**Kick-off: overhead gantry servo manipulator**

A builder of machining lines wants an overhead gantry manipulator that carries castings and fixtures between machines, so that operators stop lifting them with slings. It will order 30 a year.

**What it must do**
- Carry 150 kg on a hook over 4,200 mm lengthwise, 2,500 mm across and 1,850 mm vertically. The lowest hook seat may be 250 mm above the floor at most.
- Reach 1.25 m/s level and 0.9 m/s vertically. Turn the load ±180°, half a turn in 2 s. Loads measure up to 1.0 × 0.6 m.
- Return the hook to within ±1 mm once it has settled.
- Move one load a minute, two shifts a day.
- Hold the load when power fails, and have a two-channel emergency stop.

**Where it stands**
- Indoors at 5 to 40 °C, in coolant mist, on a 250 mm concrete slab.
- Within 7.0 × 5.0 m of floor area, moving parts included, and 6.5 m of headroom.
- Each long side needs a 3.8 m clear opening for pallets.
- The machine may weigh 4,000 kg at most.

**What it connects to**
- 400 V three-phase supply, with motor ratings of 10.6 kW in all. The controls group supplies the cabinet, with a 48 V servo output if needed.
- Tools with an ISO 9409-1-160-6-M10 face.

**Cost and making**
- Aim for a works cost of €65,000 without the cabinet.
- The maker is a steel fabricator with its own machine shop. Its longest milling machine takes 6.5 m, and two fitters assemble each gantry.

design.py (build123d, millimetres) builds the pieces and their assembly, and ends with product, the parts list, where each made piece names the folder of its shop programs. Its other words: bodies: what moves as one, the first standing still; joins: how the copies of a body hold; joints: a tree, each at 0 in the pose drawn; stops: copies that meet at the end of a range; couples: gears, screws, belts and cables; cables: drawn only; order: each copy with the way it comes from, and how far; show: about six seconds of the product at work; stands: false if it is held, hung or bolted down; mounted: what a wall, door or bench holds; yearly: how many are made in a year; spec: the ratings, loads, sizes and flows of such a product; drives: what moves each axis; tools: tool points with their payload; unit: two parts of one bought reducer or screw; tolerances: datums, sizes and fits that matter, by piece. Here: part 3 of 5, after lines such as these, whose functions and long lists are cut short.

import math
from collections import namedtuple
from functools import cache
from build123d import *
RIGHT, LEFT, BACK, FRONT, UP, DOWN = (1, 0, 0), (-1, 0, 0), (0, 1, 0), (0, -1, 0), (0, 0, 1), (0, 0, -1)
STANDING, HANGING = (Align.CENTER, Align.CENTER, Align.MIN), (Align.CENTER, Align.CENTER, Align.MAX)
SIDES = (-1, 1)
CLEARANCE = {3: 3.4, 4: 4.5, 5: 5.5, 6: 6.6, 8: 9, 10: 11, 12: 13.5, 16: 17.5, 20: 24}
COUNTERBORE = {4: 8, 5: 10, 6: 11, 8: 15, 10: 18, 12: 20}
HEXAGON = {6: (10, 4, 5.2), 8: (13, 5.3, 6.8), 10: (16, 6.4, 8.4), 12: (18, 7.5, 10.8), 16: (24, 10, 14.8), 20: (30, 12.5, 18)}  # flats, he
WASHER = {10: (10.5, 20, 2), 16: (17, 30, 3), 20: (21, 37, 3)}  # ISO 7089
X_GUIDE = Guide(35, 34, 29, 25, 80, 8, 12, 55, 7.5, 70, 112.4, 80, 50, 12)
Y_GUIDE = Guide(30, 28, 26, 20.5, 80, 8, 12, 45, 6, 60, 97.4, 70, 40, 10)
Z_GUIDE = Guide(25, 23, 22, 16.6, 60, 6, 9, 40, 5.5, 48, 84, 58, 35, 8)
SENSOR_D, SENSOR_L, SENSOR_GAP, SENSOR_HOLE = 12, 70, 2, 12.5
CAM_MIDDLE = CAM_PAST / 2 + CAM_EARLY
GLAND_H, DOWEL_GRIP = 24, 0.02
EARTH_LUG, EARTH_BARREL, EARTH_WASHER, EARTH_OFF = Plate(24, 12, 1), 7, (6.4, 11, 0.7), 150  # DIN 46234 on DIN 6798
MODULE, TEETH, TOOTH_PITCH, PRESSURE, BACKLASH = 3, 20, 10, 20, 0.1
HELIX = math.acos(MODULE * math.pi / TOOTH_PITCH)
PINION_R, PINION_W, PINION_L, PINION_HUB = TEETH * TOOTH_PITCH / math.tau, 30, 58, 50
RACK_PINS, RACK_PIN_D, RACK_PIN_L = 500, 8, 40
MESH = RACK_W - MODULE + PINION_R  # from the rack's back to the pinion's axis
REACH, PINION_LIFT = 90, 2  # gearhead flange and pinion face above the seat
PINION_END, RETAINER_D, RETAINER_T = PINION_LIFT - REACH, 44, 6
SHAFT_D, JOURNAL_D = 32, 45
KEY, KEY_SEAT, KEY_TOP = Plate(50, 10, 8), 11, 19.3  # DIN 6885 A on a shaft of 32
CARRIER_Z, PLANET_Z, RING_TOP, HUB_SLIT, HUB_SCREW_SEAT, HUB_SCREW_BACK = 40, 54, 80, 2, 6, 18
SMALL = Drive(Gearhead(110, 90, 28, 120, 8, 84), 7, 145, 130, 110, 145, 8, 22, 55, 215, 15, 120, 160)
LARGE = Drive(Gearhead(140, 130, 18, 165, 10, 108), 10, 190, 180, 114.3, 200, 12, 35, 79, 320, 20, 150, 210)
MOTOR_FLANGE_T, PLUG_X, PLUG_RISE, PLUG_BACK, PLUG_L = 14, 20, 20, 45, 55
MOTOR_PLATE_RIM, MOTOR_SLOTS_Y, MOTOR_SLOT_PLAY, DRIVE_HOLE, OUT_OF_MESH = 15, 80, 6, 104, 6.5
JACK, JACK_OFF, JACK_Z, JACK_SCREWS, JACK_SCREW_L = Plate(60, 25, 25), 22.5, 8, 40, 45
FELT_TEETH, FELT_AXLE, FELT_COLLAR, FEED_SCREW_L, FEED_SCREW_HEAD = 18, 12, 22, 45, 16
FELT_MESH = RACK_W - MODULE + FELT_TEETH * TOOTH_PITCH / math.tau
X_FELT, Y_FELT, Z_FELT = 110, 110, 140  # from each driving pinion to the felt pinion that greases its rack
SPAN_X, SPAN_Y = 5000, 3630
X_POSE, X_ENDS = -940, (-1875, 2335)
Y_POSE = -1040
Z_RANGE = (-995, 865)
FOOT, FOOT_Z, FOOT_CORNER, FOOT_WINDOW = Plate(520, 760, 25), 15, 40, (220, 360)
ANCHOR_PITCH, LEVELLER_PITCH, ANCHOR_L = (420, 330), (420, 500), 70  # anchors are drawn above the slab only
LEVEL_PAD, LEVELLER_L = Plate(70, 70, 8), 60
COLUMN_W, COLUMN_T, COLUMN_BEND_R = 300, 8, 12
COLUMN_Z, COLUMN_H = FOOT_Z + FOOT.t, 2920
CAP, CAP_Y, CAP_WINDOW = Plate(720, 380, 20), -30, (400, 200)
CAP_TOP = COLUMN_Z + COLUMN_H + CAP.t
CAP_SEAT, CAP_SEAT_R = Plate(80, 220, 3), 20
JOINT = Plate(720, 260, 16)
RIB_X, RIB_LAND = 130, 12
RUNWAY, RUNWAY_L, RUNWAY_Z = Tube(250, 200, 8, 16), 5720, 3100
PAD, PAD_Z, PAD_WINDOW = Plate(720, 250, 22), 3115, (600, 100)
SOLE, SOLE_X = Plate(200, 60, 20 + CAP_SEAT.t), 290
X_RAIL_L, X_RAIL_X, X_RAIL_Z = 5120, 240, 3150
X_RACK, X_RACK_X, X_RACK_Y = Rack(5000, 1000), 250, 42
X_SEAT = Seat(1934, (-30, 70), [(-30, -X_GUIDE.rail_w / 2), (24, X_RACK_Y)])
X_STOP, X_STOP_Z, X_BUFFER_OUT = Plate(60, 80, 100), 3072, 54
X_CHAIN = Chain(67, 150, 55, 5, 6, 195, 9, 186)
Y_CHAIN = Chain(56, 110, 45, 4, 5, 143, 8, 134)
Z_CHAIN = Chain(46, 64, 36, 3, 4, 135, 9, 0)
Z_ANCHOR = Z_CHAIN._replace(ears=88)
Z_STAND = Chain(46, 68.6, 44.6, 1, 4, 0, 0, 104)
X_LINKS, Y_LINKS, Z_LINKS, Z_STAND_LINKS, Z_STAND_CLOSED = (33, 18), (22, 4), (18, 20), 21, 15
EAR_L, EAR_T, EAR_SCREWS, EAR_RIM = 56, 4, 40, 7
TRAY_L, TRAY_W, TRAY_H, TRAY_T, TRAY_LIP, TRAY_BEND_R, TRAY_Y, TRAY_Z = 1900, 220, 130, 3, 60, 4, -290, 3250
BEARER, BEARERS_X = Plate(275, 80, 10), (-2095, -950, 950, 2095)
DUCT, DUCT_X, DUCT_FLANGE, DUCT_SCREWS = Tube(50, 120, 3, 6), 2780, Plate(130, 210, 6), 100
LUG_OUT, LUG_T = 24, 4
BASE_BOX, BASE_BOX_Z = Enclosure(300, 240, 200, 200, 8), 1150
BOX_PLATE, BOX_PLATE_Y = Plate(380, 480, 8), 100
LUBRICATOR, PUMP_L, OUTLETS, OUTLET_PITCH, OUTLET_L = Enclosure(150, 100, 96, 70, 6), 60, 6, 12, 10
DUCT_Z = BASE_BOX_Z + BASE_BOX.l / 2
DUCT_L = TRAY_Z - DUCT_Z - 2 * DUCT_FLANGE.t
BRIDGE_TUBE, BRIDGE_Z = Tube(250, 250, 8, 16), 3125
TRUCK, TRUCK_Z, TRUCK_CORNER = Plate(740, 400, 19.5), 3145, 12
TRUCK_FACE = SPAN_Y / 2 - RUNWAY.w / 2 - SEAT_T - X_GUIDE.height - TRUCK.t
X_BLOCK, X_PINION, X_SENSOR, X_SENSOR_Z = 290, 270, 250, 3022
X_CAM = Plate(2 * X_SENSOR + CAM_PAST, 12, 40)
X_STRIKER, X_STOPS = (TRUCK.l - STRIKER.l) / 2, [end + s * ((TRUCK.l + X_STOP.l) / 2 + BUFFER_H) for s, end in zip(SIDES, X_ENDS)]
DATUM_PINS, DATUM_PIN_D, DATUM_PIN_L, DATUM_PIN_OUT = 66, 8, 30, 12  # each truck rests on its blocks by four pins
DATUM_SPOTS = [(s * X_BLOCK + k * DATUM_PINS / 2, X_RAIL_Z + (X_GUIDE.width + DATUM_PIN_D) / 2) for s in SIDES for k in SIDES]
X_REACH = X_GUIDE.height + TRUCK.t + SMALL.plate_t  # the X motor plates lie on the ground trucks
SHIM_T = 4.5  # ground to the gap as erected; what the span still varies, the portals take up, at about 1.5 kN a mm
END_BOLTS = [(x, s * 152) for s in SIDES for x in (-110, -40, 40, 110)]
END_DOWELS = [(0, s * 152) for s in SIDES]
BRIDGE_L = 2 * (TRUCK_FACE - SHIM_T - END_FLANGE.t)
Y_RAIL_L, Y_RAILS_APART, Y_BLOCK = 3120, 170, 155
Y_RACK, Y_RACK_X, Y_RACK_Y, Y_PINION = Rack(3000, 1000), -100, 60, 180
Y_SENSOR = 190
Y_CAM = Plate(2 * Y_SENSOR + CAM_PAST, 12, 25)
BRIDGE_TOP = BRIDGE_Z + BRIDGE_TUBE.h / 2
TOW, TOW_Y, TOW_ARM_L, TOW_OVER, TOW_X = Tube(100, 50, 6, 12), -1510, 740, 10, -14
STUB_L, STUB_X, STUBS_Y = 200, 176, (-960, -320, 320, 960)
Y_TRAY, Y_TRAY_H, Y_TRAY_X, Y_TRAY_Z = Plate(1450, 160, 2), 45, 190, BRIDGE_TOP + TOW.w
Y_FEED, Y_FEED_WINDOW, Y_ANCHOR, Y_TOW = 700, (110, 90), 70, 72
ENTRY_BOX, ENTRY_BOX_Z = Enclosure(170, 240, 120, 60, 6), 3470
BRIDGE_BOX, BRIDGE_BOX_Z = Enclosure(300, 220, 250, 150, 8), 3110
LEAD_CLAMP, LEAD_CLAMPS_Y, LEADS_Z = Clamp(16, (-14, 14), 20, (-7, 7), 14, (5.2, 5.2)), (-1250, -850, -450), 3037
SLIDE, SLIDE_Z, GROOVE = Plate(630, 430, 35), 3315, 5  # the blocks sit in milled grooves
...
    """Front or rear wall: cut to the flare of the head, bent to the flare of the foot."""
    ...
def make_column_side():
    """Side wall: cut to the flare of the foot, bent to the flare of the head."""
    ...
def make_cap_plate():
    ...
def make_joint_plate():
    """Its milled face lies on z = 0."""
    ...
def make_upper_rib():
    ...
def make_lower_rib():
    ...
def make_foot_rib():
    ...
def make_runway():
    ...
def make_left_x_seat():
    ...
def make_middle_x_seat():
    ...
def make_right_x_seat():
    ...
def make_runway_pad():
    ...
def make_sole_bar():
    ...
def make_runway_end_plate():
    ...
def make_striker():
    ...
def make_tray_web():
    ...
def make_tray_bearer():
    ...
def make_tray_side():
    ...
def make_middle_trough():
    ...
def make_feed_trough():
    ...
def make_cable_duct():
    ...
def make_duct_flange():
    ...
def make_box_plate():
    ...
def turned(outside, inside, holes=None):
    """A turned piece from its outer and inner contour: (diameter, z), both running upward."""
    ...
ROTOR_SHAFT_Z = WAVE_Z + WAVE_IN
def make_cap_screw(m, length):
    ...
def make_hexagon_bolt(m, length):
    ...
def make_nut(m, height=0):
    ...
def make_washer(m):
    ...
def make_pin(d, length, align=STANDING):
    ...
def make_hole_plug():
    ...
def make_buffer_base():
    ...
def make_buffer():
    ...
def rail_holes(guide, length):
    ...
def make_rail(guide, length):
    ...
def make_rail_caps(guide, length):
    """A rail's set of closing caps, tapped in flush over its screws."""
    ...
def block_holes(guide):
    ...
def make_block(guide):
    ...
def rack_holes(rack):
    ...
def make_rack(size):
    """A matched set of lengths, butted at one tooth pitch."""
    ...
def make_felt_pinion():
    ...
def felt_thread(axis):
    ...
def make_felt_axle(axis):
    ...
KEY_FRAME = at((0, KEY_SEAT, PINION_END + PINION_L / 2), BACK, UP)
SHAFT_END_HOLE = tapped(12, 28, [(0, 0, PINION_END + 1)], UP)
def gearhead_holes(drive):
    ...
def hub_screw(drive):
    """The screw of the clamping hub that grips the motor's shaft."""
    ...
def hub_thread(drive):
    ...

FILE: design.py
def make_gearhead_case(drive):
    """Output bearing housing, ring gear and motor adapter; the output flange lies on z = 0."""
    with BuildPart() as case:
        Cylinder((drive.head.pilot - FIT) / 2, drive.head.pilot_l, align=HANGING)
        chamfer(case.edges().sort_by(Axis.Z)[0], 1)
        with BuildSketch():
            RectangleRounded(drive.head.flange, drive.head.flange, 12)
        extrude(amount=22)
        Cylinder(drive.head.flange / 2 - 3, drive.gear_l, align=STANDING)
        with BuildSketch(Plane.XY.offset(drive.gear_l)):
            RectangleRounded(drive.flange, drive.flange, 10)
        extrude(amount=-40)
        Hole(JOURNAL_D / 2)
        for d, low, high in ((drive.head.ring, CARRIER_Z, RING_TOP), (drive.shaft + 28, RING_TOP, drive.gear_l), (drive.pilot, drive.gear_l - 6, drive.gear_l)):
            with Locations((0, 0, low)):
                Cylinder(d / 2, high - low, align=STANDING, mode=Mode.SUBTRACT)
        with Locations(hub_screw(drive)):
            Cylinder(COUNTERBORE[5] / 2, drive.flange, align=STANDING, mode=Mode.SUBTRACT)
        drill(gearhead_holes(drive))
    return case.part


def make_gearhead_output(drive):
    """Output shaft with its carrier; the three planets are drawn as their pitch cylinders."""
    ring_d, nose = drive.head.ring, -drive.head.pilot_l
    sun = ring_d / (drive.ratio - 1)
    with BuildPart() as output:
        for d, low, high in ((SHAFT_D, PINION_END + 1, 0), (PINION_HUB, PINION_END + PINION_L, nose - 0.1), (JOURNAL_D - 0.06, nose - 1, PLANET_Z - 2), (ring_d - 4, CARRIER_Z + 0.1, PLANET_Z - 2)):
            with Locations((0, 0, low)):
                Cylinder(d / 2, high - low, align=STANDING)
        with Locations(*ring((ring_d + sun) / 2, 3, PLANET_Z)):
            Cylinder(6, 8)
            Cylinder((ring_d - sun) / 4 - 0.2, RING_TOP - PLANET_Z - 3, align=STANDING)
        with BuildSketch(Plane(KEY_FRAME)):
            SlotOverall(KEY.l, KEY.w)
        extrude(amount=KEY.t, mode=Mode.SUBTRACT)
        drill({"end screw": SHAFT_END_HOLE})
    return output.part


def keyed_round(d):
    """A motor shaft with its DIN 6885 key."""
    width, proud = {22: (6, 2.5), 35: (10, 3)}[d]
    with BuildSketch() as section:
        Circle(d / 2)
        Rectangle(width, d / 2 + proud, align=(Align.CENTER, Align.MIN))
    return section.sketch


def make_gearhead_input(drive):
    """Sun pinion and the hub that takes the motor's shaft."""
    bore = Pos(0, 0, drive.gear_l) * keyed_round(drive.shaft)
    with BuildPart() as hub:
        with Locations((0, 0, RING_TOP + 0.1)):
            Cylinder((drive.shaft + 28 - 0.06) / 2, drive.gear_l - RING_TOP - 5.3, align=STANDING)
            Cylinder(drive.head.ring / (drive.ratio - 1) / 2, RING_TOP - PLANET_Z, align=HANGING)
        extrude(bore, amount=-drive.shaft_l, mode=Mode.SUBTRACT)
        with Locations((0, -drive.shaft, drive.gear_l)):
            Box(HUB_SLIT, 2 * drive.shaft, drive.shaft_l, align=HANGING, mode=Mode.SUBTRACT)
        with Locations(hub_screw(drive)):
            Cylinder(COUNTERBORE[5] / 2, drive.flange, align=STANDING, mode=Mode.SUBTRACT)
            Hole(CLEARANCE[5] / 2, HUB_SCREW_SEAT)
        drill({"clamp": hub_thread(drive)})
    return hub.part


def servo_rooms(drive):
    """Diameter, start and end of the rooms for rotor, brake and encoder."""
    return [(0.55 * drive.flange, 28, drive.motor_l - 95), (0.7 * drive.flange, drive.motor_l - 72, drive.motor_l - 62), (50, drive.motor_l - 22, drive.motor_l - 18)]


def servo_holes(drive):
    return clear(drive.screw, MOTOR_FLANGE_T, ring(drive.pcd, 4, MOTOR_FLANGE_T, 45))


def socket_spots(drive, beyond=0):
    """The M23 sockets for power and feedback."""
    return [(s * PLUG_X, drive.flange / 2 + PLUG_RISE, drive.motor_l - PLUG_BACK + beyond) for s in (SIDES if drive is SMALL else SIDES[::-1])]


def make_servo_case(drive):
    with BuildPart() as case:
        Cylinder((drive.pilot - FIT) / 2, 5, align=HANGING)
        with BuildSketch():
            RectangleRounded(drive.flange, drive.flange, 10)
        extrude(amount=MOTOR_FLANGE_T)
        with BuildSketch() as body:
            Rectangle(drive.flange, drive.flange)
            chamfer(body.vertices(), 0.31 * drive.flange)
        extrude(amount=drive.motor_l - PLUG_BACK)
        Cylinder(0.38 * drive.flange, drive.motor_l, align=STANDING)  # encoder cap
        chamfer(case.edges().sort_by(Axis.Z)[-1], 4)
        with Locations(*socket_spots(drive)):
            Cylinder(11.5, 10, align=STANDING)
            with Locations((0, -4)):
                Box(28, 36, 28, align=HANGING)
        with Locations((0, 0, drive.motor_l - 14)):
            Cylinder(drive.shaft / 2 + 4.03, drive.motor_l, align=HANGING, mode=Mode.SUBTRACT)
        for d, low, high in servo_rooms(drive):
            with Locations((0, 0, low)):
                Cylinder(d / 2, high - low, align=STANDING, mode=Mode.SUBTRACT)
        drill({"screws": servo_holes(drive)})
    return case.part


def make_servo_rotor(drive):
    """Shaft with magnets, brake disc and encoder disc."""
    end = keyed_round(drive.shaft)
    with BuildPart() as rotor:
        extrude(end, amount=-drive.shaft_l)
        Cylinder(drive.shaft / 2 + 4, drive.motor_l - 16, align=STANDING)
        for d, low, high in servo_rooms(drive):
            with Locations((0, 0, low + 0.2)):
                Cylinder(d / 2 - AIR_GAP, high - low - 0.4, align=STANDING)
    return rotor.part


def make_servo_plug():
    with BuildPart() as plug:
        Cylinder(13.5, 22, align=STANDING)
        Cylinder(11, PLUG_L, align=STANDING)
        Hole(11.5, 10.5)
    return plug.part


# ================================================================ bought parts: wrist
WAVE_HOLES = clear(6, WAVE_FLANGE_T, ring(WAVE_PCD, 12, WAVE_FLANGE_T))
WAVE_OUT_HOLES = tapped(6, 9, ring(WAVE_OUT_PCD, 12, WAVE_OUT_Z))
WAVE_IN_HOLES = tapped(4, 5, ring(WAVE_IN_PCD, 6, -WAVE_IN), UP)
ENCODER_HOLES = {name: tapped(4, (ENCODER_HUB - ENCODER_BORE) / 2 + 1, [(x * ENCODER_HUB / 2, y * ENCODER_HUB / 2, ENCODER_SET_Z)], (-x, -y, 0)) for name, x, y in (("first", 1, 0), ("second", 0, -1))}
READER_HOLES = clear(3, READER.t, [(*p, READER.t) for p in READER_SCREWS])
BRAKE_HOLES = tapped(5, 12, ring(BRAKE_PCD, 4, BRAKE_H, 45))


def make_reducer_housing():
    with BuildPart() as case:
        Cylinder((WAVE_BODY - FIT) / 2, WAVE_DEPTH, align=HANGING)
        Cylinder((WAVE_BODY - FIT) / 2, WAVE_OUT_Z - FLANGE_RIM - 1, align=STANDING)
        chamfer(case.edges().filter_by(GeomType.CIRCLE), 0.8)
        Cylinder(WAVE_OD / 2, WAVE_FLANGE_T, align=STANDING)
        with Locations((0, 0, 2)):
            Cylinder(WAVE_OUT_D / 2 + 0.05, WAVE_OUT_Z, align=STANDING, mode=Mode.SUBTRACT)  # crossed roller bearing
        Hole(WAVE_SHAFT / 2 + 0.05)
        drill({"screws": WAVE_HOLES})
    return case.part


def make_reducer_output():
    with BuildPart() as disc:
        with Locations((0, 0, WAVE_OUT_Z)):
            Cylinder((WAVE_OUT_D - FIT) / 2, WAVE_OUT_Z - 2.1, align=HANGING)
        chamfer(disc.edges().filter_by(GeomType.CIRCLE), LEAD_IN)
        Hole(WAVE_SHAFT / 2 + 0.45)
        drill({"screws": WAVE_OUT_HOLES})
    return disc.part


def make_reducer_input():
    with BuildPart() as shaft:
        with Locations((0, 0, -WAVE_IN)):
            Cylinder(WAVE_SHAFT / 2, WAVE_L - 2, align=STANDING)
            Cylinder((WAVE_IN_D - FIT) / 2, WAVE_IN - WAVE_DEPTH - 0.2, align=STANDING)
        chamfer(shaft.edges().sort_by(Axis.Z)[0], LEAD_IN)
        Hole(WAVE_BORE / 2)
        drill({"screws": WAVE_IN_HOLES})
    return shaft.part


def make_stator_stack():
    with BuildPart() as stack:
        with BuildSketch():
            Circle(STATOR_D / 2)
            Circle(STATOR_BORE / 2, mode=Mode.SUBTRACT)
            with PolarLocations(STATOR_BORE / 2, STATOR_SLOTS):
                Rectangle(2.4, 1.2, mode=Mode.SUBTRACT)
        extrude(amount=STATOR_L)
    return stack.part


def make_stator_windings():
    outer, inner = STATOR_D / 2 - 2.8, STATOR_BORE / 2 + 1.3
    with BuildPart() as windings:
        with BuildSketch(Plane.XY.offset(-WINDING_H), Plane.XY.offset(STATOR_L)):
            Circle(outer)
            Circle(inner, mode=Mode.SUBTRACT)
        extrude(amount=WINDING_H)
        ends = windings.edges().filter_by(GeomType.CIRCLE).group_by(Axis.Z)
        chamfer(ends[0] + ends[-1], 0.3 * WINDING_H)
        with Locations((0, 0, -WINDING_H), (0, 0, STATOR_L + WINDING_H)):
            with PolarLocations((outer + inner) / 2, STATOR_SLOTS):
                Box(outer - inner + 2, 0.5 + STATOR_D / 150, 1.5 * WINDING_H, mode=Mode.SUBTRACT)  # between the coils
    return windings.part


def make_magnet_rotor():
    outer, length = STATOR_BORE / 2 - AIR_GAP, STATOR_L + 2 * ROTOR_OVER
    with BuildPart() as magnets:
        with Locations((0, 0, STATOR_L / 2)):
            Cylinder(outer, length)
            Cylinder(ROTOR_BORE / 2, length, mode=Mode.SUBTRACT)
            with PolarLocations(outer, ROTOR_POLES):
                Box(1.1 * (outer - ROTOR_BORE / 2), 0.5, length, mode=Mode.SUBTRACT)  # between the magnets
    return magnets.part


def make_encoder_ring():
    with BuildPart() as wheel:
        Cylinder(ENCODER_D / 2, READER.t, align=STANDING)
        Cylinder(ENCODER_HUB / 2, ENCODER_H, align=STANDING)
        Hole(ENCODER_BORE / 2)
        chamfer(wheel.edges().filter_by(GeomType.CIRCLE).group_by(SortBy.RADIUS)[0], 0.4)
        drill(ENCODER_HOLES)
    return wheel.part


def make_encoder_reader():
    with BuildPart() as reader:
        with Locations((0, READER_Y)):
            Box(*READER, align=STANDING)
        fillet(reader.edges().filter_by(Axis.Z), 1.5)
        drill({"screws": READER_HOLES})
    return reader.part


def make_wrist_brake():
    """Magnet, springs, armature and counter plate, round the room for the disc."""
    with BuildPart() as brake:
        Cylinder(BRAKE_D / 2, BRAKE_H, align=STANDING)
        Hole(BRAKE_BORE / 2)
        with Locations((0, 0, BRAKE_DISC_Z - 0.1)):
            Cylinder(BRAKE_DISC_D / 2 + 1, BRAKE_DISC_T + 0.2, align=STANDING, mode=Mode.SUBTRACT)
        drill({"screws": BRAKE_HOLES})
    return brake.part


def make_brake_disc():
    with BuildPart() as disc:
        with BuildSketch():
            Circle(BRAKE_DISC_D / 2)
            Circle(ENCODER_BORE / 2 + 0.1, mode=Mode.SUBTRACT)
            with PolarLocations(ENCODER_BORE / 2, 2):
                Rectangle(ENCODER_BORE - WAVE_IN_D + 1, ROTOR_SLOT[0] - 0.1)  # tongues
        extrude(amount=BRAKE_DISC_T)
    return disc.part


def make_lid_socket():
    with BuildPart() as socket:
        with BuildSketch():
            RegularPolygon(12.5, 6, major_radius=False)
        extrude(amount=LID_SOCKET_H)
        Cylinder(11.5, LID_SOCKET_H + 10, align=STANDING)
        Cylinder(10, LID_T, align=HANGING)
    return socket.part


def make_v_ring():
    """Stretched on the cable tube; its lip runs on the lid."""
    return turned([(LINER_D + 11, 0), (LINER_D + 4, 2.5), (LINER_D + 8, 2.5), (LINER_D + 7, 7)], [(LINER_D + 8, 0), (LINER_D - 0.8, 2.5), (LINER_D - 0.8, 7)])


def make_cable_bush():
    """Shuts the cable tube and grips the tool's cable, which twists over its free length in the ram."""
    return turned([(LINER_BORE - 1, -15), (LINER_BORE + 0.6, -12), (LINER_BORE + 0.6, 0), (LINER_D, 0), (LINER_D, 3), (14, 8)], [(8, -15), (8, 8)])


# ================================================================ bought parts: drag chains
def ear_holes(chain):
    return clear(6, EAR_T, grid(EAR_SCREWS, chain.ears, EAR_T))


def chain_pivots(chain, links):
    """Pivots from the moving end at x = 0, back along the upper run, round the bend and along the lower run."""
    lower, upper = links
    x, z = -upper * chain.pitch, chain.height / 2
    turns = [math.pi * k / chain.bend for k in range(chain.bend)]
    return ([(-k * chain.pitch, z) for k in range(upper)] + [(x - chain.radius * math.sin(a), z - chain.radius * (1 - math.cos(a))) for a in turns]
            + [(x + k * chain.pitch, z - 2 * chain.radius) for k in range(lower + 1)])


def drag_chain(chain, pivots, closed=None):
    """Inner and outer side links and crossbars, with an end bracket on z = 0. Links past `closed` have only their outer bar."""
    links = [Pos((a[0] + b[0]) / 2, (a[1] + b[1]) / 2) * Rot(0, 0, math.degrees(math.atan2(b[1] - a[1], b[0] - a[0]))) for a, b in zip(pivots, pivots[1:])]
    half, bar = chain.width / 2, (chain.height - chain.bar) / 2
    with BuildPart() as band:
        for inset, some in ((0, links[::2]), (chain.plate, links[1::2])):
            with BuildSketch(Plane.XZ.offset(inset - half), Plane.XZ.offset(half - inset - chain.plate)):
                with Locations(*some):
                    SlotCenterToCenter(chain.pitch, chain.height - (2 if inset else 0))
            extrude(amount=chain.plate)
        for inset, first in ((0, 0), (chain.plate, 1)):
            with BuildSketch(Plane.XZ.offset(inset - half)):
                with Locations(*[link * Pos(0, -bar) for link in links[first::2]], *[link * Pos(0, bar) for link in links[first:closed:2]]):
                    Rectangle(0.4 * chain.pitch, chain.bar)
            extrude(amount=chain.width - 2 * inset)
        if chain.ears:
            with GridLocations(1, chain.width + EAR_T, 1, 2):
                Box(EAR_L, EAR_T, pivots[0][1] + chain.height / 4, align=STANDING)
            foot = chain.ears / 2 + EAR_RIM - half
            with GridLocations(1, chain.width + foot, 1, 2):
                Box(EAR_L, foot, EAR_T, align=STANDING)
            drill({"screws": ear_holes(chain)})
    return band.part


def make_x_chain():
    return drag_chain(X_CHAIN, chain_pivots(X_CHAIN, X_LINKS))


def make_y_chain():
    return drag_chain(Y_CHAIN, chain_pivots(Y_CHAIN, Y_LINKS))


# The Z chain is its standing run and its arch, which rises half as fast as the ram
def make_z_chain_arch():
    return drag_chain(Z_CHAIN, chain_pivots(Z_CHAIN, Z_LINKS))


def make_z_chain_run():
    return drag_chain(Z_STAND, [(0, Z_STAND_RISE + k * Z_STAND.pitch) for k in range(Z_STAND_LINKS + 1)], Z_STAND_CLOSED)


def make_chain_anchor(chain):
    """One of the two angle brackets at a chain's fixed end."""
    inside = (chain.width + 1) / 2
    with BuildPart() as anchor:
        with BuildSketch(Plane.YZ):
            with Locations((inside, 0)):
                Rectangle(chain.ears / 2 + EAR_RIM - inside, EAR_T, align=Align.MIN)
                Rectangle(EAR_T, chain.height, align=Align.MIN)
        extrude(amount=EAR_L / 2, both=True)
        drill({"screws": ear_holes(chain)})
    return anchor.part


# ================================================================ bought parts: electrics
BASE_BOX_FRAME = at((SPAN_X / 2 + COLUMN_W / 2 + BOX_PLATE.t, TRAY_Y - SPAN_Y / 2, BASE_BOX_Z), RIGHT, DOWN)
DUCT_FRAME = Pos(DUCT_X, TRAY_Y - SPAN_Y / 2, DUCT_Z)
BASE_BOX_HOLES = tapped(6, 12, within(BASE_BOX_FRAME, grid(DUCT_SCREWS, X_CHAIN.ears), DUCT_FRAME), RIGHT)
LEAD_CLAMP_HOLE = clear(5, LEAD_CLAMP.t, [(0, 0, LEAD_CLAMP.t)])
EARTH_LEAD_Z = (EARTH_BARREL + EARTH_LUG.t) / 2


def lug_holes(box):
    return clear(box.thread, LUG_T, lug_spots(box, LUG_T))


def make_terminal_box(box, sockets=None):
    with BuildPart() as case:
        Box(box.l, box.w, box.t, align=STANDING)
        fillet(case.edges().filter_by(Axis.Z), 6)
        with BuildSketch(Plane.XY.offset(box.t - 8)):  # seam of the lid
            Rectangle(box.l, box.w)
            RectangleRounded(box.l - 3, box.w - 3, 5, mode=Mode.SUBTRACT)
        extrude(amount=1.5, mode=Mode.SUBTRACT)
        Box(box.l + 2 * LUG_OUT, box.screws + LUG_OUT, LUG_T, align=STANDING)
        drill({"lugs": lug_holes(box)})
        if sockets:
            with BuildSketch(Plane.YZ.offset(box.l / 2)):  # M23 sockets for the cabinet's cables
                with Locations((0, box.t / 2)), GridLocations(50, 50, *sockets):
                    Circle(11.5)
                    Circle(9, mode=Mode.SUBTRACT)
            extrude(amount=20)
            drill({"duct": BASE_BOX_HOLES})
    return case.part


def make_stop_button():
    return turned([(60, 0), (60, 2), (29, 2), (29, 20), (40, 22), (40, 32), (30, 37)], [(0, 0), (0, 37)])


def make_limit_sensor():
    """Its sensing face lies on z = 0."""
    return make_pin(SENSOR_D, SENSOR_L)


def make_gland(m, bore):
    with BuildPart() as gland:
        with BuildSketch():
            RegularPolygon(m / 2 + 3, 6, major_radius=False)
        extrude(amount=5)
        Cylinder(m / 2 + 2.5, GLAND_H, align=STANDING)
        Cylinder(m / 2, 9, align=HANGING)
        Hole(bore / 2)
    return gland.part


def make_earth_lug():
    with BuildPart() as lug:
        with BuildSketch():
            Circle(EARTH_LUG.w / 2)
            Rectangle(EARTH_LUG.l - 4, EARTH_BARREL - 1, align=(Align.MIN, Align.CENTER))
            Circle(CLEARANCE[6] / 2, mode=Mode.SUBTRACT)
        extrude(amount=EARTH_LUG.t)
        with Locations(at((EARTH_LUG.l, 0, EARTH_LEAD_Z), LEFT)):
            Cylinder(EARTH_BARREL / 2, 10, align=STANDING)  # crimp barrel
    return lug.part


def make_lead_clamp(size):
    with BuildPart() as clamp:
        with BuildSketch(Plane.YZ):
            with Locations((size.edges[0], 0)):
                Rectangle(size.edges[1] - size.edges[0], size.t, align=Align.MIN)
            for lane, bore in zip(size.lanes, size.bores):
                with Locations((lane, size.off)):
                    Circle(bore / 2, mode=Mode.SUBTRACT)
        extrude(amount=size.l / 2, both=True)
        drill({"screw": LEAD_CLAMP_HOLE})
    return clamp.part


def make_probe_stem():
    return turned([(24, -PROBE_STEM), (24, 0), (PROBE_THREAD, 0), (PROBE_THREAD, PROBE_NECK)], [(0, -PROBE_STEM), (0, PROBE_NECK)])


def make_probe_head():
    return turned([(60, -PROBE_HEAD), (60, 14 - PROBE_HEAD), (36, 40 - PROBE_HEAD), (36, -8), (24, 0)], [(0, -PROBE_HEAD), (0, 0)])


def make_hook_sensor():
    with BuildPart() as clip:
        Cylinder(HOOK_D / 2 + CLIP_WALL, CLIP_L)
        with Locations(at((0, 0, 0), LEFT)):
            Cylinder(HOSE_D / 2 + 3, HOOK_SENSOR_L, align=STANDING)
        Hole(HOOK_D / 2)
        with Locations((HOOK_D / 2, 0)):
            Box(HOOK_D, HOOK_D - 2 * CLIP_BARB, CLIP_L, mode=Mode.SUBTRACT)
    return clip.part


# ================================================================ the place of every copy
PORTALS, HANDS = [Pos(0, -SPAN_Y / 2), Pos(0, SPAN_Y / 2) * Rot(0, 0, 180)], (1, -1)  # each with its +y toward the bridge
COLUMNS = [portal * Pos(s * SPAN_X / 2, 0) for portal in PORTALS for s in SIDES]
BRIDGE = Pos(X_POSE, 0)
CARRIAGE = BRIDGE * Pos(0, Y_POSE)
RAM = CARRIAGE * Pos(RAM_X, 0)
HOUSING = RAM * Pos(0, 0, WRIST_Z)
REDUCER = HOUSING * at((0, 0, WAVE_Z), DOWN)
TRAY = Pos(0, TRAY_Y - SPAN_Y / 2, TRAY_Z)
X_SEATS = [portal * X_SEAT_FRAME for portal in PORTALS]
DRIVES = [*(seat * Pos(-hand * (X_POSE + X_PINION), X_RACK_Y + MESH, X_REACH) for seat, hand in zip(X_SEATS, HANDS)), CARRIAGE * Y_DRIVE_FRAME, CARRIAGE * Z_DRIVE_FRAME]
MOTORS = [frame * Pos(0, 0, size.gear_l) * Rot(0, 0, clock) for frame, size, clock in zip(DRIVES, (SMALL, SMALL, SMALL, LARGE), (90, -90, 0, 0))]
PLACES = {}


def each(frames, *places):
    return [frame * place for frame in (PLACES[frames] if isinstance(frames, str) else frames) for place in places]


def seated(frames, holes, lift=0):
    """The places of the screws in those holes; lift: the washer under their heads."""
    sunk = holes.sink[1] if holes.sink else 0
    return each(frames, *[at(p, tuple(-v for v in holes.along)) * Pos(0, 0, lift - sunk) for p in holes.points])


def from_behind(holes):
    return holes._replace(points=[tuple(Vector(p) + Vector(holes.along) * holes.depth) for p in holes.points], along=tuple(-v for v in holes.along))


def raised(frames, z):
    return each(frames, Pos(0, 0, z))


def nut_under(frames, grip):
    return each(frames, at((0, 0, -grip), DOWN))


PAD_Y = -RUNWAY.w / 2
HALF_TURNS = [Rot(0, 0, 0), Rot(0, 0, 180)]
PLACES["Foot plate"] = raised(COLUMNS, FOOT_Z)
PLACES["Levelling pad"] = each(COLUMNS, *[Pos(*p) for p in grid(*LEVELLER_PITCH)])
PLACES["Levelling screw"], PLACES["Levelling nut"] = raised("Levelling pad", LEVEL_PAD.t + LEVELLER_L), seated("Foot plate", FOOT_HOLES["levellers"])
PLACES["Grout bed"] = COLUMNS
PLACES["Anchor washer"] = seated("Foot plate", FOOT_HOLES["anchors"])
PLACES["Anchor nut"] = raised("Anchor washer", WASHER[20][2])
PLACES["Anchor stud"] = raised("Anchor washer", ANCHOR_L - COLUMN_Z)
PLACES["Column face"] = PLACES["Column side"] = each(raised(COLUMNS, COLUMN_Z), *HALF_TURNS)
PLACES["Cap plate"] = each(COLUMNS, Pos(0, CAP_Y, CAP_TOP - CAP.t))
PLACES["Joint plate"] = each(COLUMNS, at((0, PAD_Y - PAD.t, CAP_TOP + JOINT.w / 2), FRONT))
PLACES["Upper rib"] = each(COLUMNS, *[at((s * RIB_X, PAD_Y - PAD.t - JOINT.t, CAP_TOP), LEFT, FRONT) for s in SIDES])
PLACES["Lower rib"] = each(COLUMNS, *[at((s * RIB_X, -COLUMN_W / 2, CAP_TOP - CAP.t), RIGHT, FRONT) for s in SIDES])
PLACES["Foot rib"] = each(COLUMNS, *[at((s * COLUMN_W / 2, k * RIB_X, COLUMN_Z), (0, -s, 0), (s, 0, 0)) for s in SIDES for k in SIDES])
PLACES["Joint washer"] = seated("Joint plate", JOINT_HOLES["bolts"])
PLACES["Joint bolt"] = raised("Joint washer", WASHER[20][2])
PLACES["Box plate"] = [BASE_BOX_FRAME * BOX_PLATE_FRAME]

PLACES["Runway"] = each(PORTALS, RUNWAY_FRAME)
PLACES["Left X seat"], PLACES["Middle X seat"], PLACES["Right X seat"] = (each(X_SEATS, Pos(k * X_SEAT.l, 0)) for k in (-1, 0, 1))
PLACES["Runway pad"] = each(COLUMNS, at((0, PAD_Y, PAD_Z), FRONT))
PLACES["Sole bar"] = each(COLUMNS, *[at((s * SOLE_X, 0, CAP_TOP - CAP_SEAT.t), UP, BACK) for s in SIDES])
PLACES["Runway end plate"] = each(PORTALS, *[at((s * RUNWAY_L / 2, 0, RUNWAY_Z), (s, 0, 0)) for s in SIDES])
PLACES["Hole cap"] = [p for name in ("lift, inside", "lift, outside") for p in seated("Runway", RUNWAY_HOLES[name])]
PLACES["X rail"] = [seat * Pos(-hand * X_RAIL_X, 0) for seat, hand in zip(X_SEATS, HANDS)]
PLACES["X rail screw"] = seated("X rail", rail_holes(X_GUIDE, X_RAIL_L))
PLACES["X rack"] = [seat * Pos(-hand * X_RACK_X, X_RACK_Y) for seat, hand in zip(X_SEATS, HANDS)]
PLACES["X stop"] = [portal * at((hand * x, RUNWAY.w / 2, X_STOP_Z), BACK, (-s * hand, 0, 0)) for portal, hand in zip(PORTALS, HANDS) for s, x in zip(SIDES, X_STOPS)]
PLACES["X limit cam"] = [PORTALS[0] * at((end + s * CAM_MIDDLE, RUNWAY.w / 2, X_SENSOR_Z), BACK) for s, end in zip(SIDES, X_ENDS)]
PLACES["Tray web"] = [PORTALS[0] * at((x, PAD_Y, TRAY_Z - BEARER.t), RIGHT, FRONT) for x in BEARERS_X]
PLACES["Tray bearer"] = [PORTALS[0] * at((x, PAD_Y - BEARER.l / 2, TRAY_Z - BEARER.t), UP, FRONT) for x in BEARERS_X]
PLACES["Tray side"], PLACES["Middle trough"], PLACES["Feed trough"] = each([TRAY * Pos(-TRAY_L, 0)], *HALF_TURNS), [TRAY], [TRAY * Pos(TRAY_L, 0)]
PLACES["Tray screw"] = seated("Tray bearer", BEARER_HOLES["tray"], TRAY_T)
PLACES["Connector box"] = [BASE_BOX_FRAME]
PLACES["Emergency stop button"] = [BASE_BOX_FRAME * at((0, -BASE_BOX.w / 2, BASE_BOX.t / 2), FRONT)]
PLACES["Connector box screw"] = seated("Connector box", lug_holes(BASE_BOX))
PLACES["Cable duct"] = raised([DUCT_FRAME], DUCT_FLANGE.t + DUCT_L / 2)
PLACES["Duct flange"] = [DUCT_FRAME, DUCT_FRAME * Pos(0, 0, DUCT_FLANGE.t + DUCT_L)]
PLACES["Duct screw"] = seated(PLACES["Duct flange"][:1], DUCT_FLANGE_HOLES["screws"]) + seated(PLACES["Duct flange"][1:], DUCT_FLANGE_HOLES["screws"], TRAY_T)
PLACES["Duct nut"] = nut_under(PLACES["Duct screw"][4:], TRAY_T + DUCT_FLANGE.t)
PLACES["X chain anchor"] = each(raised([TRAY], TRAY_T), *HALF_TURNS)
PLACES["X anchor screw"] = seated(PLACES["X chain anchor"][:1], ear_holes(X_CHAIN))

PLACES["X anchor nut"] = nut_under("X anchor screw", EAR_T + TRAY_T)

PLACES["X block"] = [seat * Pos(-hand * X_POSE + s * X_BLOCK, 0) * Rot(0, 0, 90 - 90 * s) for seat, hand in zip(X_SEATS, HANDS) for s in SIDES]
PLACES["X block screw"] = seated("X block", block_holes(X_GUIDE), TRUCK.t)
PLACES["Truck plate"] = [BRIDGE * at((0, y, TRUCK_Z), FRONT) for y in (-TRUCK_FACE, TRUCK_FACE + TRUCK.t)]
PLACES["Datum pin"] = [BRIDGE * at((x, k * (TRUCK_FACE + TRUCK.t + DATUM_PIN_OUT - DATUM_PIN_L), z), (0, k, 0)) for k in SIDES for x, z in DATUM_SPOTS]
PLACES["X striker"] = [BRIDGE * at((s * X_STRIKER, k * (TRUCK_FACE + TRUCK.t), X_STOP_Z), (0, k, 0), (-s, 0, 0)) for k in SIDES for s in SIDES]
PLACES["X limit sensor"] = [BRIDGE * at((s * X_SENSOR, (RUNWAY.w - SPAN_Y) / 2 + X_CAM.t + SENSOR_GAP, X_SENSOR_Z), BACK) for s in SIDES]
PLACES["X limit nut"] = [BRIDGE * at((s * X_SENSOR, -TRUCK_FACE, X_SENSOR_Z), BACK) for s in SIDES]
PLACES["Bridge beam"] = [BRIDGE * BRIDGE_FRAME]
PLACES["Bridge flange"] = each("Bridge beam", *[at((0, 0, -s * BRIDGE_L / 2), (0, 0, -s)) for s in SIDES])
PLACES["Bridge shim"] = each("Bridge beam", Pos(0, 0, TRUCK_FACE - SHIM_T), Pos(0, 0, -TRUCK_FACE))
PLACES["Bridge washer"] = [BRIDGE * at((x, k * (TRUCK_FACE + TRUCK.t), BRIDGE_Z + z), (0, k, 0)) for k in SIDES for x, z in END_BOLTS]
PLACES["Bridge bolt"] = raised("Bridge washer", WASHER[16][2])
PLACES["Bridge dowel"] = [BRIDGE * at((x, k * (TRUCK_FACE + TRUCK.t - 40), BRIDGE_Z + z), (0, k, 0)) for k in SIDES for x, z in END_DOWELS]
PLACES["Y rail"] = each([BRIDGE], *Y_RAIL_FRAMES)
PLACES["Y rail seat"] = each([BRIDGE], *Y_RAIL_SEAT_FRAMES)
PLACES["Y rail screw"] = seated("Y rail", rail_holes(Y_GUIDE, Y_RAIL_L))
PLACES["Y rack seat"] = each([BRIDGE], *Y_RACK_SEAT_FRAMES)
PLACES["Y rack"] = [BRIDGE * Y_RACK_FRAME]
PLACES["Y limit cam"] = [BRIDGE * at((-BRIDGE_TUBE.w / 2, end + s * CAM_MIDDLE, BRIDGE_Z), LEFT) for s, end in zip(SIDES, Y_ENDS)]
PLACES["Tow post"], PLACES["Tow arm"], PLACES["X drag chain"] = [BRIDGE * TOW_POST_FRAME], [BRIDGE * TOW_ARM_FRAME], [BRIDGE * X_TOW_FRAME]
PLACES["X tow screw"] = seated("X drag chain", ear_holes(X_CHAIN))
PLACES["Tray stub"] = [BRIDGE * at((STUB_X, y, BRIDGE_TOP + TOW.w / 2), RIGHT, UP) for y in STUBS_Y]
PLACES["Y tray"], PLACES["Y feed tray"] = ([BRIDGE * at((Y_TRAY_X, s * Y_TRAY.l / 2, Y_TRAY_Z), UP, (s, 0, 0))] for s in SIDES)
PLACES["Y tray screw, thread lock"] = seated(PLACES["Y tray"] + PLACES["Y feed tray"], Y_TRAY_HOLES["stubs"])
PLACES["Y chain anchor"] = each("Y feed tray", *[at((0, Y_ANCHOR - Y_TRAY.l / 2, Y_TRAY.t), UP, along) for along in (BACK, FRONT)])
PLACES["Y anchor screw"] = seated(PLACES["Y chain anchor"][:1], ear_holes(Y_CHAIN))
PLACES["Y anchor nut"] = nut_under("Y anchor screw", EAR_T + Y_TRAY.t)
PLACES["Entry terminal box"], PLACES["Bridge terminal box"] = [BRIDGE * ENTRY_BOX_FRAME], [BRIDGE * BRIDGE_BOX_FRAME]
PLACES["Entry box screw"], PLACES["Box screw"] = seated("Entry terminal box", lug_holes(ENTRY_BOX)), seated("Bridge terminal box", lug_holes(BRIDGE_BOX))
PLACES["Cable clamp"] = each([BRIDGE], *LEAD_CLAMP_FRAMES)
PLACES["Cable clamp screw"] = seated("Cable clamp", LEAD_CLAMP_HOLE)

PLACES["Y block"] = each(each([CARRIAGE], *Y_RAIL_FRAMES), *[Pos(s * Y_BLOCK, 0) * Rot(0, 0, 90 - 90 * s) for s in SIDES])
PLACES["Saddle plate"], PLACES["Drive shelf"], PLACES["Chain deck"] = [CARRIAGE * SLIDE_FRAME], [CARRIAGE * SHELF_FRAME], [CARRIAGE * DECK_FRAME]
PLACES["Z block"] = [RAM * Z_SEAT_FRAME * Pos(Z_RAIL_Z - z, s * Z_RAIL_Y) * turn for s in SIDES for z, turn in zip(Z_BLOCKS_Z, HALF_TURNS[::-1])]
for screws, holes in (("Y block screw", "Y blocks"), ("Z block screw", "Z blocks"), ("Cheek screw", "cheeks"), ("Shelf screw", "shelf"), ("Saddle gland", "gland")):
    PLACES[screws] = seated("Saddle plate", SLIDE_HOLES[holes])
PLACES["Y striker"] = each([CARRIAGE], *Y_STRIKER_FRAMES)
PLACES["Yoke cheek"] = each([CARRIAGE], *CHEEK_FRAMES)
PLACES["Stop bar"] = [CARRIAGE * at((SLIDE_LEFT - CHEEK.w, 0, STOP_BAR_Z), LEFT)]
PLACES["Stop bar screw"], PLACES["Stop bar dowel"] = seated("Stop bar", STOP_BAR_HOLES["cheeks"]), seated("Yoke cheek", CHEEK_HOLES["dowel"], -20)
PLACES["Y limit sensor"] = [CARRIAGE * at((-BRIDGE_TUBE.w / 2 - Y_CAM.t - SENSOR_GAP, s * Y_SENSOR, BRIDGE_Z), LEFT) for s in SIDES]
PLACES["Y limit nut"] = [CARRIAGE * at((SLIDE_LEFT, s * Y_SENSOR, BRIDGE_Z), LEFT) for s in SIDES]
PLACES["Z limit sensor"] = [RAM * at((FLAG_X, RAM_TUBE.h / 2 + FLAG.t + SENSOR_GAP, z), BACK) for z in Z_SENSORS_Z]
PLACES["Z limit nut"] = [RAM * at((FLAG_X, CHEEK_Y + CHEEK.t / 2, z), BACK) for z in Z_SENSORS_Z]
PLACES["Guide foot"], PLACES["Guide trough"] = [CARRIAGE * GUIDE_FOOT_FRAME], [CARRIAGE * Pos(Z_TROUGH_X, 0, GUIDE_FOOT_TOP + Z_TROUGH_RISE)]
PLACES["Guide brace"] = [CARRIAGE * at((Z_TROUGH_X - BRACE_BACK - BRACE.l, s * ((Z_TROUGH.w + BRACE.t) / 2 + Z_TROUGH.t), GUIDE_FOOT_TOP), FRONT) for s in SIDES]
PLACES["Deck screw"], PLACES["Guide screw"] = seated("Guide foot", GUIDE_FOOT_HOLES["carriage"]), seated("Guide foot", GUIDE_FOOT_HOLES["guide"])
PLACES["Guide post"] = [CARRIAGE * Pos(SLIDE_RIGHT, POST_Y, GUIDE_FOOT_TOP)]
PLACES["Post fender"] = [CARRIAGE * Pos(SLIDE_RIGHT, POST_Y, POST_COLLAR_Z)]
PLACES["Post cap"] = raised("Guide post", POST_L)
PLACES["Y drag chain"] = [CARRIAGE * Y_TOW_FRAME]
PLACES["Z drag chain run"] = [CARRIAGE * Pos(Z_STAND_X, 0, DECK_TOP)]
PLACES["Z drag chain arch"] = [RAM * at((Z_CHAIN_X + Z_CHAIN.height / 2, 0, Z_CHAIN_END), LEFT, DOWN)]
PLACES["Deck tow screw"] = seated("Y drag chain", ear_holes(Y_CHAIN)) + seated("Z drag chain run", ear_holes(Z_STAND))
PLACES["Saddle cover"] = raised([CARRIAGE], COVER_Z)
PLACES["Cover top"] = each("Saddle cover", *[Pos(COVER_LEFT - COVER_T + COVER_TOP.l / 2, s * ((SLIDE.w - COVER_TOP.w) / 2 + COVER_T), COVER_H / 2) for s in SIDES])
PLACES["Skirt"] = [CARRIAGE * Pos(SLIDE_X, 0, SLIDE_BOTTOM)]
PLACES["Cover screw, thread lock"] = [p for holes in COVER_HOLES.values() for p in seated("Saddle cover", holes)] + seated("Skirt", SKIRT_HOLES["screws"])
PLACES["Saddle board"] = raised([CARRIAGE * SADDLE_BOARD_FRAME], BOARD_LIFT)

PLACES["Ram tube"], PLACES["Hatch"] = [RAM * RAM_FRAME], [RAM * HATCH_FRAME]
PLACES["Hatch screw, thread lock"] = seated("Hatch", HATCH_HOLES["screws"])
PLACES["Z rack seat"] = PLACES["Z rail seat"] = [RAM * Z_SEAT_FRAME]
PLACES["Z rail"] = [RAM * Z_SEAT_FRAME * Pos(0, s * Z_RAIL_Y) for s in SIDES]
PLACES["Z rail screw"] = seated("Z rail", rail_holes(Z_GUIDE, Z_RAIL_L))
PLACES["Z rack"] = [RAM * Z_SEAT_FRAME * Pos(*Z_RACK_AT)]
PLACES["Ram end plate"], PLACES["Ram cap"] = raised([RAM], RAM_BOTTOM - RAM_FLANGE.t), raised([RAM], RAM_TOP)
PLACES["Lifting bail"] = each("Ram cap", Pos(0, BAIL_Y, RAM_CAP.t))
PLACES["Stop lug"] = [RAM * at((-(RAM_TUBE.w + LUG.l) / 2, 0, z - s * LUG.t), (0, 0, s), LEFT) for s, z in zip(SIDES, LUGS_Z)]
PLACES["Limit flag"] = [RAM * at((FLAG_X, RAM_TUBE.h / 2, sum(Z_SENSORS_Z) / 2 - end - s * CAM_MIDDLE), BACK, UP) for s, end in zip(SIDES, Z_RANGE)]
PLACES["Chain hanger"] = [RAM * HANGER_FRAME]
PLACES["Hanger screw"], PLACES["Z chain anchor"] = seated("Chain hanger", HANGER_HOLES["cap"]), each("Chain hanger", *Z_ANCHOR_FRAMES)
PLACES["Z anchor screw"] = seated(PLACES["Z chain anchor"][:1], ear_holes(Z_ANCHOR))
PLACES["Ram cable clamp"] = each("Chain hanger", *RAM_CLAMP_FRAMES)
PLACES["Ram clamp screw"] = seated("Ram cable clamp", LEAD_CLAMP_HOLE)
PLACES["X buffer"], PLACES["Z buffer"] = seated("X stop", STOP_HOLES["buffer"]), seated("Stop lug", LUG_HOLES["buffer"])
PLACES["Y buffer"] = [BRIDGE * at((SLIDE_X, s * TRUCK_FACE, BRIDGE_Z), (0, -s, 0)) for s in SIDES]
for axis, rack, wall in (("X", X_RACK, TRUCK), ("Y", Y_RACK, SLIDE), ("Z", Z_RACK, CHEEK)):
    PLACES[f"{axis} buffer base"], PLACES[f"{axis} rail caps"] = PLACES[f"{axis} buffer"], PLACES[f"{axis} rail"]
    PLACES[f"{axis} rack screw"] = seated(f"{axis} rack", rack_holes(rack)["screws"])
    PLACES[f"{axis} rack pin"] = seated(f"{axis} rack", rack_holes(rack)["pins"], -RACK_PIN_L)
    PLACES[f"{axis} limit nut"] += nut_under(f"{axis} limit nut", wall.t)
for strikers in ("X striker", "Y striker"):
    PLACES[f"{strikers} screw"] = seated(strikers, STRIKER_HOLES["screws"])
PLACES["Earth washer"] = [BASE_BOX_FRAME * BASE_EARTH, BRIDGE * BRIDGE_BOX_FRAME * BRIDGE_EARTH, CARRIAGE * at((*DECK_EARTH, DECK_TOP), UP, BACK),
                          RAM * at(RAM_EARTH, FRONT, UP)]
PLACES["Earth lug"] = raised("Earth washer", EARTH_WASHER[2])
PLACES["Earth screw"] = raised("Earth lug", EARTH_LUG.t)

RACK_ENDS = [rack * Pos(size.total / 2, 0) for axis, size in zip("XYZ", (X_RACK, Y_RACK, Z_RACK)) for rack in PLACES[f"{axis} rack"]]


def in_mesh(frames, teeth):
    """A wheel on each rack, turned so that its teeth lie in the gaps."""
    return [frame * Rot(0, 0, -360 * spot(end.inverse() * frame)[0] / (teeth * TOOTH_PITCH)) for frame, end in zip(frames, RACK_ENDS)]


REACHES = (X_REACH, X_REACH, REACH, REACH)
OUTPUTS = [frame * Rot(0, 0, math.degrees((reach - REACH) * math.tan(HELIX) / PINION_R)) for frame, reach in zip(in_mesh(DRIVES, TEETH), REACHES)]
FELTS = [frame * Pos(x, FELT_MESH - MESH, -reach) for frame, x, reach in zip(DRIVES, (X_FELT, -X_FELT, Y_FELT, Z_FELT), REACHES)]
for axis, some, wall in (("X", slice(0, 2), TRUCK), ("Y", slice(2, 3), SHELF), ("Z", slice(3, 4), SLIDE)):
    PLACES[f"{axis} felt axle"], PLACES[f"{axis} felt pinion"] = FELTS[some], raised(in_mesh(FELTS, FELT_TEETH)[some], PINION_LIFT)
    PLACES.setdefault("Feed screw", []).extend(seated(FELTS[some], felt_thread(axis), wall.t))
PLACES["Lubricator"] = [BRIDGE * BRIDGE_PUMP_FRAME, CARRIAGE * SADDLE_PUMP_FRAME]
PLACES["Lubricator screw"] = seated("Lubricator", lug_holes(LUBRICATOR))
MOTOR_PLUGS = ("Cable plug", "Feedback plug")
for prefix, size, some in (("", SMALL, slice(0, 3)), ("Z ", LARGE, slice(3, 4))):
    drive_places = {"drive plate": DRIVES[some], "gearhead": DRIVES[some], "gearhead output": OUTPUTS[some], "gearhead input": DRIVES[some], "hub screw": each(DRIVES[some], hub_screw(size)),
                    "servo motor": MOTORS[some], "servo rotor": raised(DRIVES[some], size.gear_l), "flange screw": seated(MOTORS[some], servo_holes(size)),
                    "pilot screw": seated(DRIVES[some], motor_plate_holes(size)["gearhead"]),
                    "slot washer": each(DRIVES[some], *[Pos(*p) for p in grid(size.ears, MOTOR_SLOTS_Y)]),
                    "slot screw": each(DRIVES[some], *[Pos(*p) for p in grid(size.ears, MOTOR_SLOTS_Y, WASHER[10][2])])}
    PLACES.update({(prefix + name).capitalize(): places for name, places in drive_places.items()})
    PLACES.setdefault("Jack bar", []).extend(each(DRIVES[some], jack_frame(size)))
    for name, socket in zip(MOTOR_PLUGS, socket_spots(size)):
        PLACES.setdefault(name, []).extend(each(MOTORS[some], Pos(*socket)))
PLACES["Pinion"], PLACES["Pinion key"] = raised(OUTPUTS, PINION_END), each(OUTPUTS, KEY_FRAME)
PLACES["Pinion retainer"] = nut_under("Pinion", 0)
PLACES["End bolt, thread lock"] = raised("Pinion retainer", RETAINER_T)
PLACES["Jack bar screw"] = seated("Jack bar", JACK_HOLES["screws"])
PLACES["Jack nut"] = seated("Jack bar", JACK_HOLES["jack"])
PLACES["Jack screw"] = raised("Jack nut", JACK_SCREW_L - JACK_OFF - JACK.w / 2)

PLACES["Wrist housing"] = [HOUSING]
PLACES["Wrist screw"], PLACES["Wrist dowel"] = seated([HOUSING], WRIST_HOLES["ram"]), seated([HOUSING], WRIST_HOLES["dowels"], -10)
PLACES["Wrist reducer"] = PLACES["Wrist reducer output"] = PLACES["Wrist reducer input"] = [REDUCER]
PLACES["Reducer screw"] = seated([REDUCER], WAVE_HOLES)
PLACES["Wrist stator"] = PLACES["Wrist windings"] = PLACES["Wrist rotor"] = raised([HOUSING], STATOR_Z)
PLACES["Rotor shaft"] = raised([HOUSING], ROTOR_SHAFT_Z)
PLACES["Shaft screw, thread lock"] = seated("Rotor shaft", from_behind(ROTOR_SHAFT_HOLES["reducer"]))
PLACES["Encoder ring"] = PLACES["Encoder reader"] = raised([HOUSING], ENCODER_Z)
PLACES["Set screw, thread lock"] = [p for holes in ENCODER_HOLES.values() for p in seated("Encoder ring", holes)]
PLACES["Reader screw"] = seated("Encoder reader", READER_HOLES)
PLACES["Wrist lid"], PLACES["Wrist brake"] = raised([HOUSING], LID_Z), raised([HOUSING], LID_Z - BRAKE_H)
PLACES["Wrist brake disc"], PLACES["V-ring"] = raised("Wrist brake", BRAKE_DISC_Z), raised("Wrist lid", LID_T)
PLACES["Lid screw"], PLACES["Brake screw"], LID_SOCKETS = (seated("Wrist lid", holes) for holes in LID_HOLES.values())
PLACES["Lid socket"], PLACES["Lid feedback socket"] = LID_SOCKETS[:1], LID_SOCKETS[1:]
PLACES["Wrist feedback plug"] = raised("Lid feedback socket", LID_SOCKET_H)
PLACES["Wrist plug"], PLACES["Reference dog"] = raised("Lid socket", LID_SOCKET_H), seated([HOUSING], WRIST_HOLES["dog"])
PLACES["Tool flange"] = raised([RAM], FLANGE_Z)
PLACES["Output screw"], PLACES["Tool dowel"] = seated("Tool flange", FLANGE_HOLES["reducer"]), seated("Tool flange", FLANGE_HOLES["dowel"], -10)
PLACES["Cable tube"], PLACES["Centring ring"] = raised("Tool flange", LINER_Z + LEAD_IN), raised("Tool flange", -FLANGE_RECESS)
PLACES["Cable bush"] = raised("Cable tube", LINER_L)

PLACES["Tool top"], PLACES["Tool bottom"] = [RAM * Pos(TOOL_X, 0, FLANGE_Z - TOOL_PLATE.t)], [RAM * Pos(TOOL_X, 0, TOOL_Z)]

PLACES["Tool left side"], PLACES["Tool right side"] = ([RAM * frame] for frame in TOOL_SIDE_FRAMES)
PLACES["Tool screw"] = seated("Tool top", from_behind(TOOL_TOP_HOLES["flange"]))
PLACES["C reference sensor"] = raised("Reference dog", HEXAGON[8][1] + SENSOR_GAP)
PLACES["C sensor nut"] = seated("Tool top", from_behind(TOOL_TOP_HOLES["sensor"])) + seated("Tool top", TOOL_TOP_HOLES["sensor"])
PLACES["Top screw"], PLACES["Bottom screw"] = seated("Tool top", TOOL_TOP_HOLES["sides"]), seated("Tool bottom", TOOL_BOTTOM_HOLES["sides"])
PLACES["Tool cover"] = [RAM * Pos(TOOL_X, 0, TOOL_Z + TOOL_H / 2) * turn * at((0, -TOOL_PLATE.w / 2, 0), FRONT) for turn in HALF_TURNS]
PLACES["Tool cover screw"], PLACES["Tool window"] = seated("Tool cover", TOOL_COVER_HOLES["screws"]), each("Tool cover", Pos(*PANE_AT, TOOL_COVER.t))
PLACES["Tool board"] = raised([RAM], TOOL_Z + TOOL_PLATE.t + BOARD_LIFT)
PLACES["Probe arm"], PLACES["Arm screw"] = [RAM * at((TOOL_RIGHT, ARM_T / 2, PROBE_Z), FRONT)], seated("Tool right side", RIGHT_SIDE_HOLES["arm"])
PLACES["Probe stem"] = [RAM * Pos(PROBE_X, 0, PROBE_Z)]
PLACES["Probe head"] = raised("Probe stem", -PROBE_STEM)
PLACES["Probe gland"], PLACES["Conduit gland"] = seated("Tool right side", RIGHT_SIDE_HOLES["probe"]), seated("Tool right side", RIGHT_SIDE_HOLES["hose"])
PLACES["Hook shank"] = [RAM * Pos(HOOK_X, 0, TOOL_Z - SOCKET_L)]
PLACES["Shank washer"], PLACES["Shank dowel"] = raised("Hook shank", SOCKET_L + TOOL_PLATE.t), seated("Hook shank", SOCKET_HOLES["dowel"], -8)
PLACES["Shank screw"] = raised("Shank washer", WASHER[16][2])
PLACES["Hook"], PLACES["Cross bolt"] = raised("Hook shank", SOCKET_DEPTH), seated("Hook shank", SOCKET_HOLES["cross bolt"])
PLACES["Cross nut, thread lock"] = nut_under("Cross bolt", SOCKET_D)
PLACES["Hook horn"] = each("Hook", HORN_FRAME * Pos(0, 0, -HORN_SUNK))
PLACES["Hook sensor"] = [RAM * Pos(HOOK_X, 0, HOOK_SENSOR_Z)]
for owner in ("Saddle", "Tool"):
    PLACES[f"{owner} spacer screw"] = seated(f"{owner} board", BOARD_HOLES["screws"])
    PLACES[f"{owner} spacer"] = raised(f"{owner} spacer screw", -BOARD.t - BOARD_LIFT)


def placed(name, piece):
    return [place * piece for place in PLACES[name]]


if __name__ == "__main__":
    striker, felt_pinion = make_striker(), make_felt_pinion()
    assembly = Compound(children=[
        *placed("Foot plate", make_foot_plate()),  # Foot plate
        *placed("Levelling pad", make_levelling_pad()),  # Levelling pad
        *placed("Levelling screw", make_hexagon_bolt(20, LEVELLER_L)),  # Levelling screw
        *placed("Levelling nut", make_nut(20)),  # Levelling nut
        *placed("Grout bed", make_grout_bed()),  # Grout bed
        *placed("Anchor stud", make_pin(20, ANCHOR_L, HANGING)),  # Anchor stud
        *placed("Anchor washer", make_washer(20)),  # Anchor washer
        *placed("Anchor nut", make_nut(20)),  # Anchor nut
        *placed("Column face", make_column_face()),  # Column face
        *placed("Column side", make_column_side()),  # Column side
        *placed("Cap plate", make_cap_plate()),  # Cap plate
        *placed("Joint plate", make_joint_plate()),  # Joint plate
        *placed("Upper rib", make_upper_rib()),  # Upper rib
        *placed("Lower rib", make_lower_rib()),  # Lower rib
        *placed("Foot rib", make_foot_rib()),  # Foot rib
        *placed("Box plate", make_box_plate()),  # Box plate
        *placed("Joint washer", make_washer(20)),  # Joint washer
        *placed("Joint bolt", make_hexagon_bolt(20, 40)),  # Joint bolt
        *placed("Runway", make_runway()),  # Runway
        *placed("Left X seat", make_left_x_seat()),  # Left X seat
        *placed("Middle X seat", make_middle_x_seat()),  # Middle X seat
        *placed("Right X seat", make_right_x_seat()),  # Right X seat
        *placed("Runway pad", make_runway_pad()),  # Runway pad
        *placed("Sole bar", make_sole_bar()),  # Sole bar
        *placed("Runway end plate", make_runway_end_plate()),  # Runway end plate
        *placed("Hole cap", make_hole_plug()),  # Hole cap
        *placed("Tray web", make_tray_web()),  # Tray web
        *placed("Tray bearer", make_tray_bearer()),  # Tray bearer
        *placed("Tray side", make_tray_side()),  # Tray side
        *placed("Middle trough", make_middle_trough()),  # Middle trough
        *placed("Feed trough", make_feed_trough()),  # Feed trough
        *placed("Tray screw", make_cap_screw(6, 12)),  # Tray screw
        *placed("Cable duct", make_cable_duct()),  # Cable duct
        *placed("Duct flange", make_duct_flange()),  # Duct flange
        *placed("Duct screw", make_cap_screw(6, 16)),  # Duct screw
        *placed("Duct nut", make_nut(6)),  # Duct nut
        *placed("Connector box", make_terminal_box(BASE_BOX, (4, 3))),  # Connector box
        *placed("Emergency stop button", make_stop_button()),  # Emergency stop button
        *placed("Connector box screw", make_cap_screw(8, 12)),  # Connector box screw
        *placed("X rail", make_rail(X_GUIDE, X_RAIL_L)),  # X rail
        *placed("X rail screw", make_cap_screw(8, 30)),  # X rail screw
        *placed("X rail caps", make_rail_caps(X_GUIDE, X_RAIL_L)),  # X rail caps
        *placed("X block", make_block(X_GUIDE)),  # X block
        *placed("X rack", make_rack(X_RACK)),  # X rack
        *placed("X rack screw", make_cap_screw(8, 30)),  # X rack screw
        *placed("X rack pin", make_pin(RACK_PIN_D, RACK_PIN_L)),  # X rack pin
        *placed("X felt axle", make_felt_axle("X")),  # X felt axle
        *placed("X felt pinion", felt_pinion),  # X felt pinion
        *placed("X buffer base", make_buffer_base()),  # X buffer base
        *placed("X buffer", make_buffer()),  # X buffer
        *placed("X limit sensor", make_limit_sensor()),  # X limit sensor
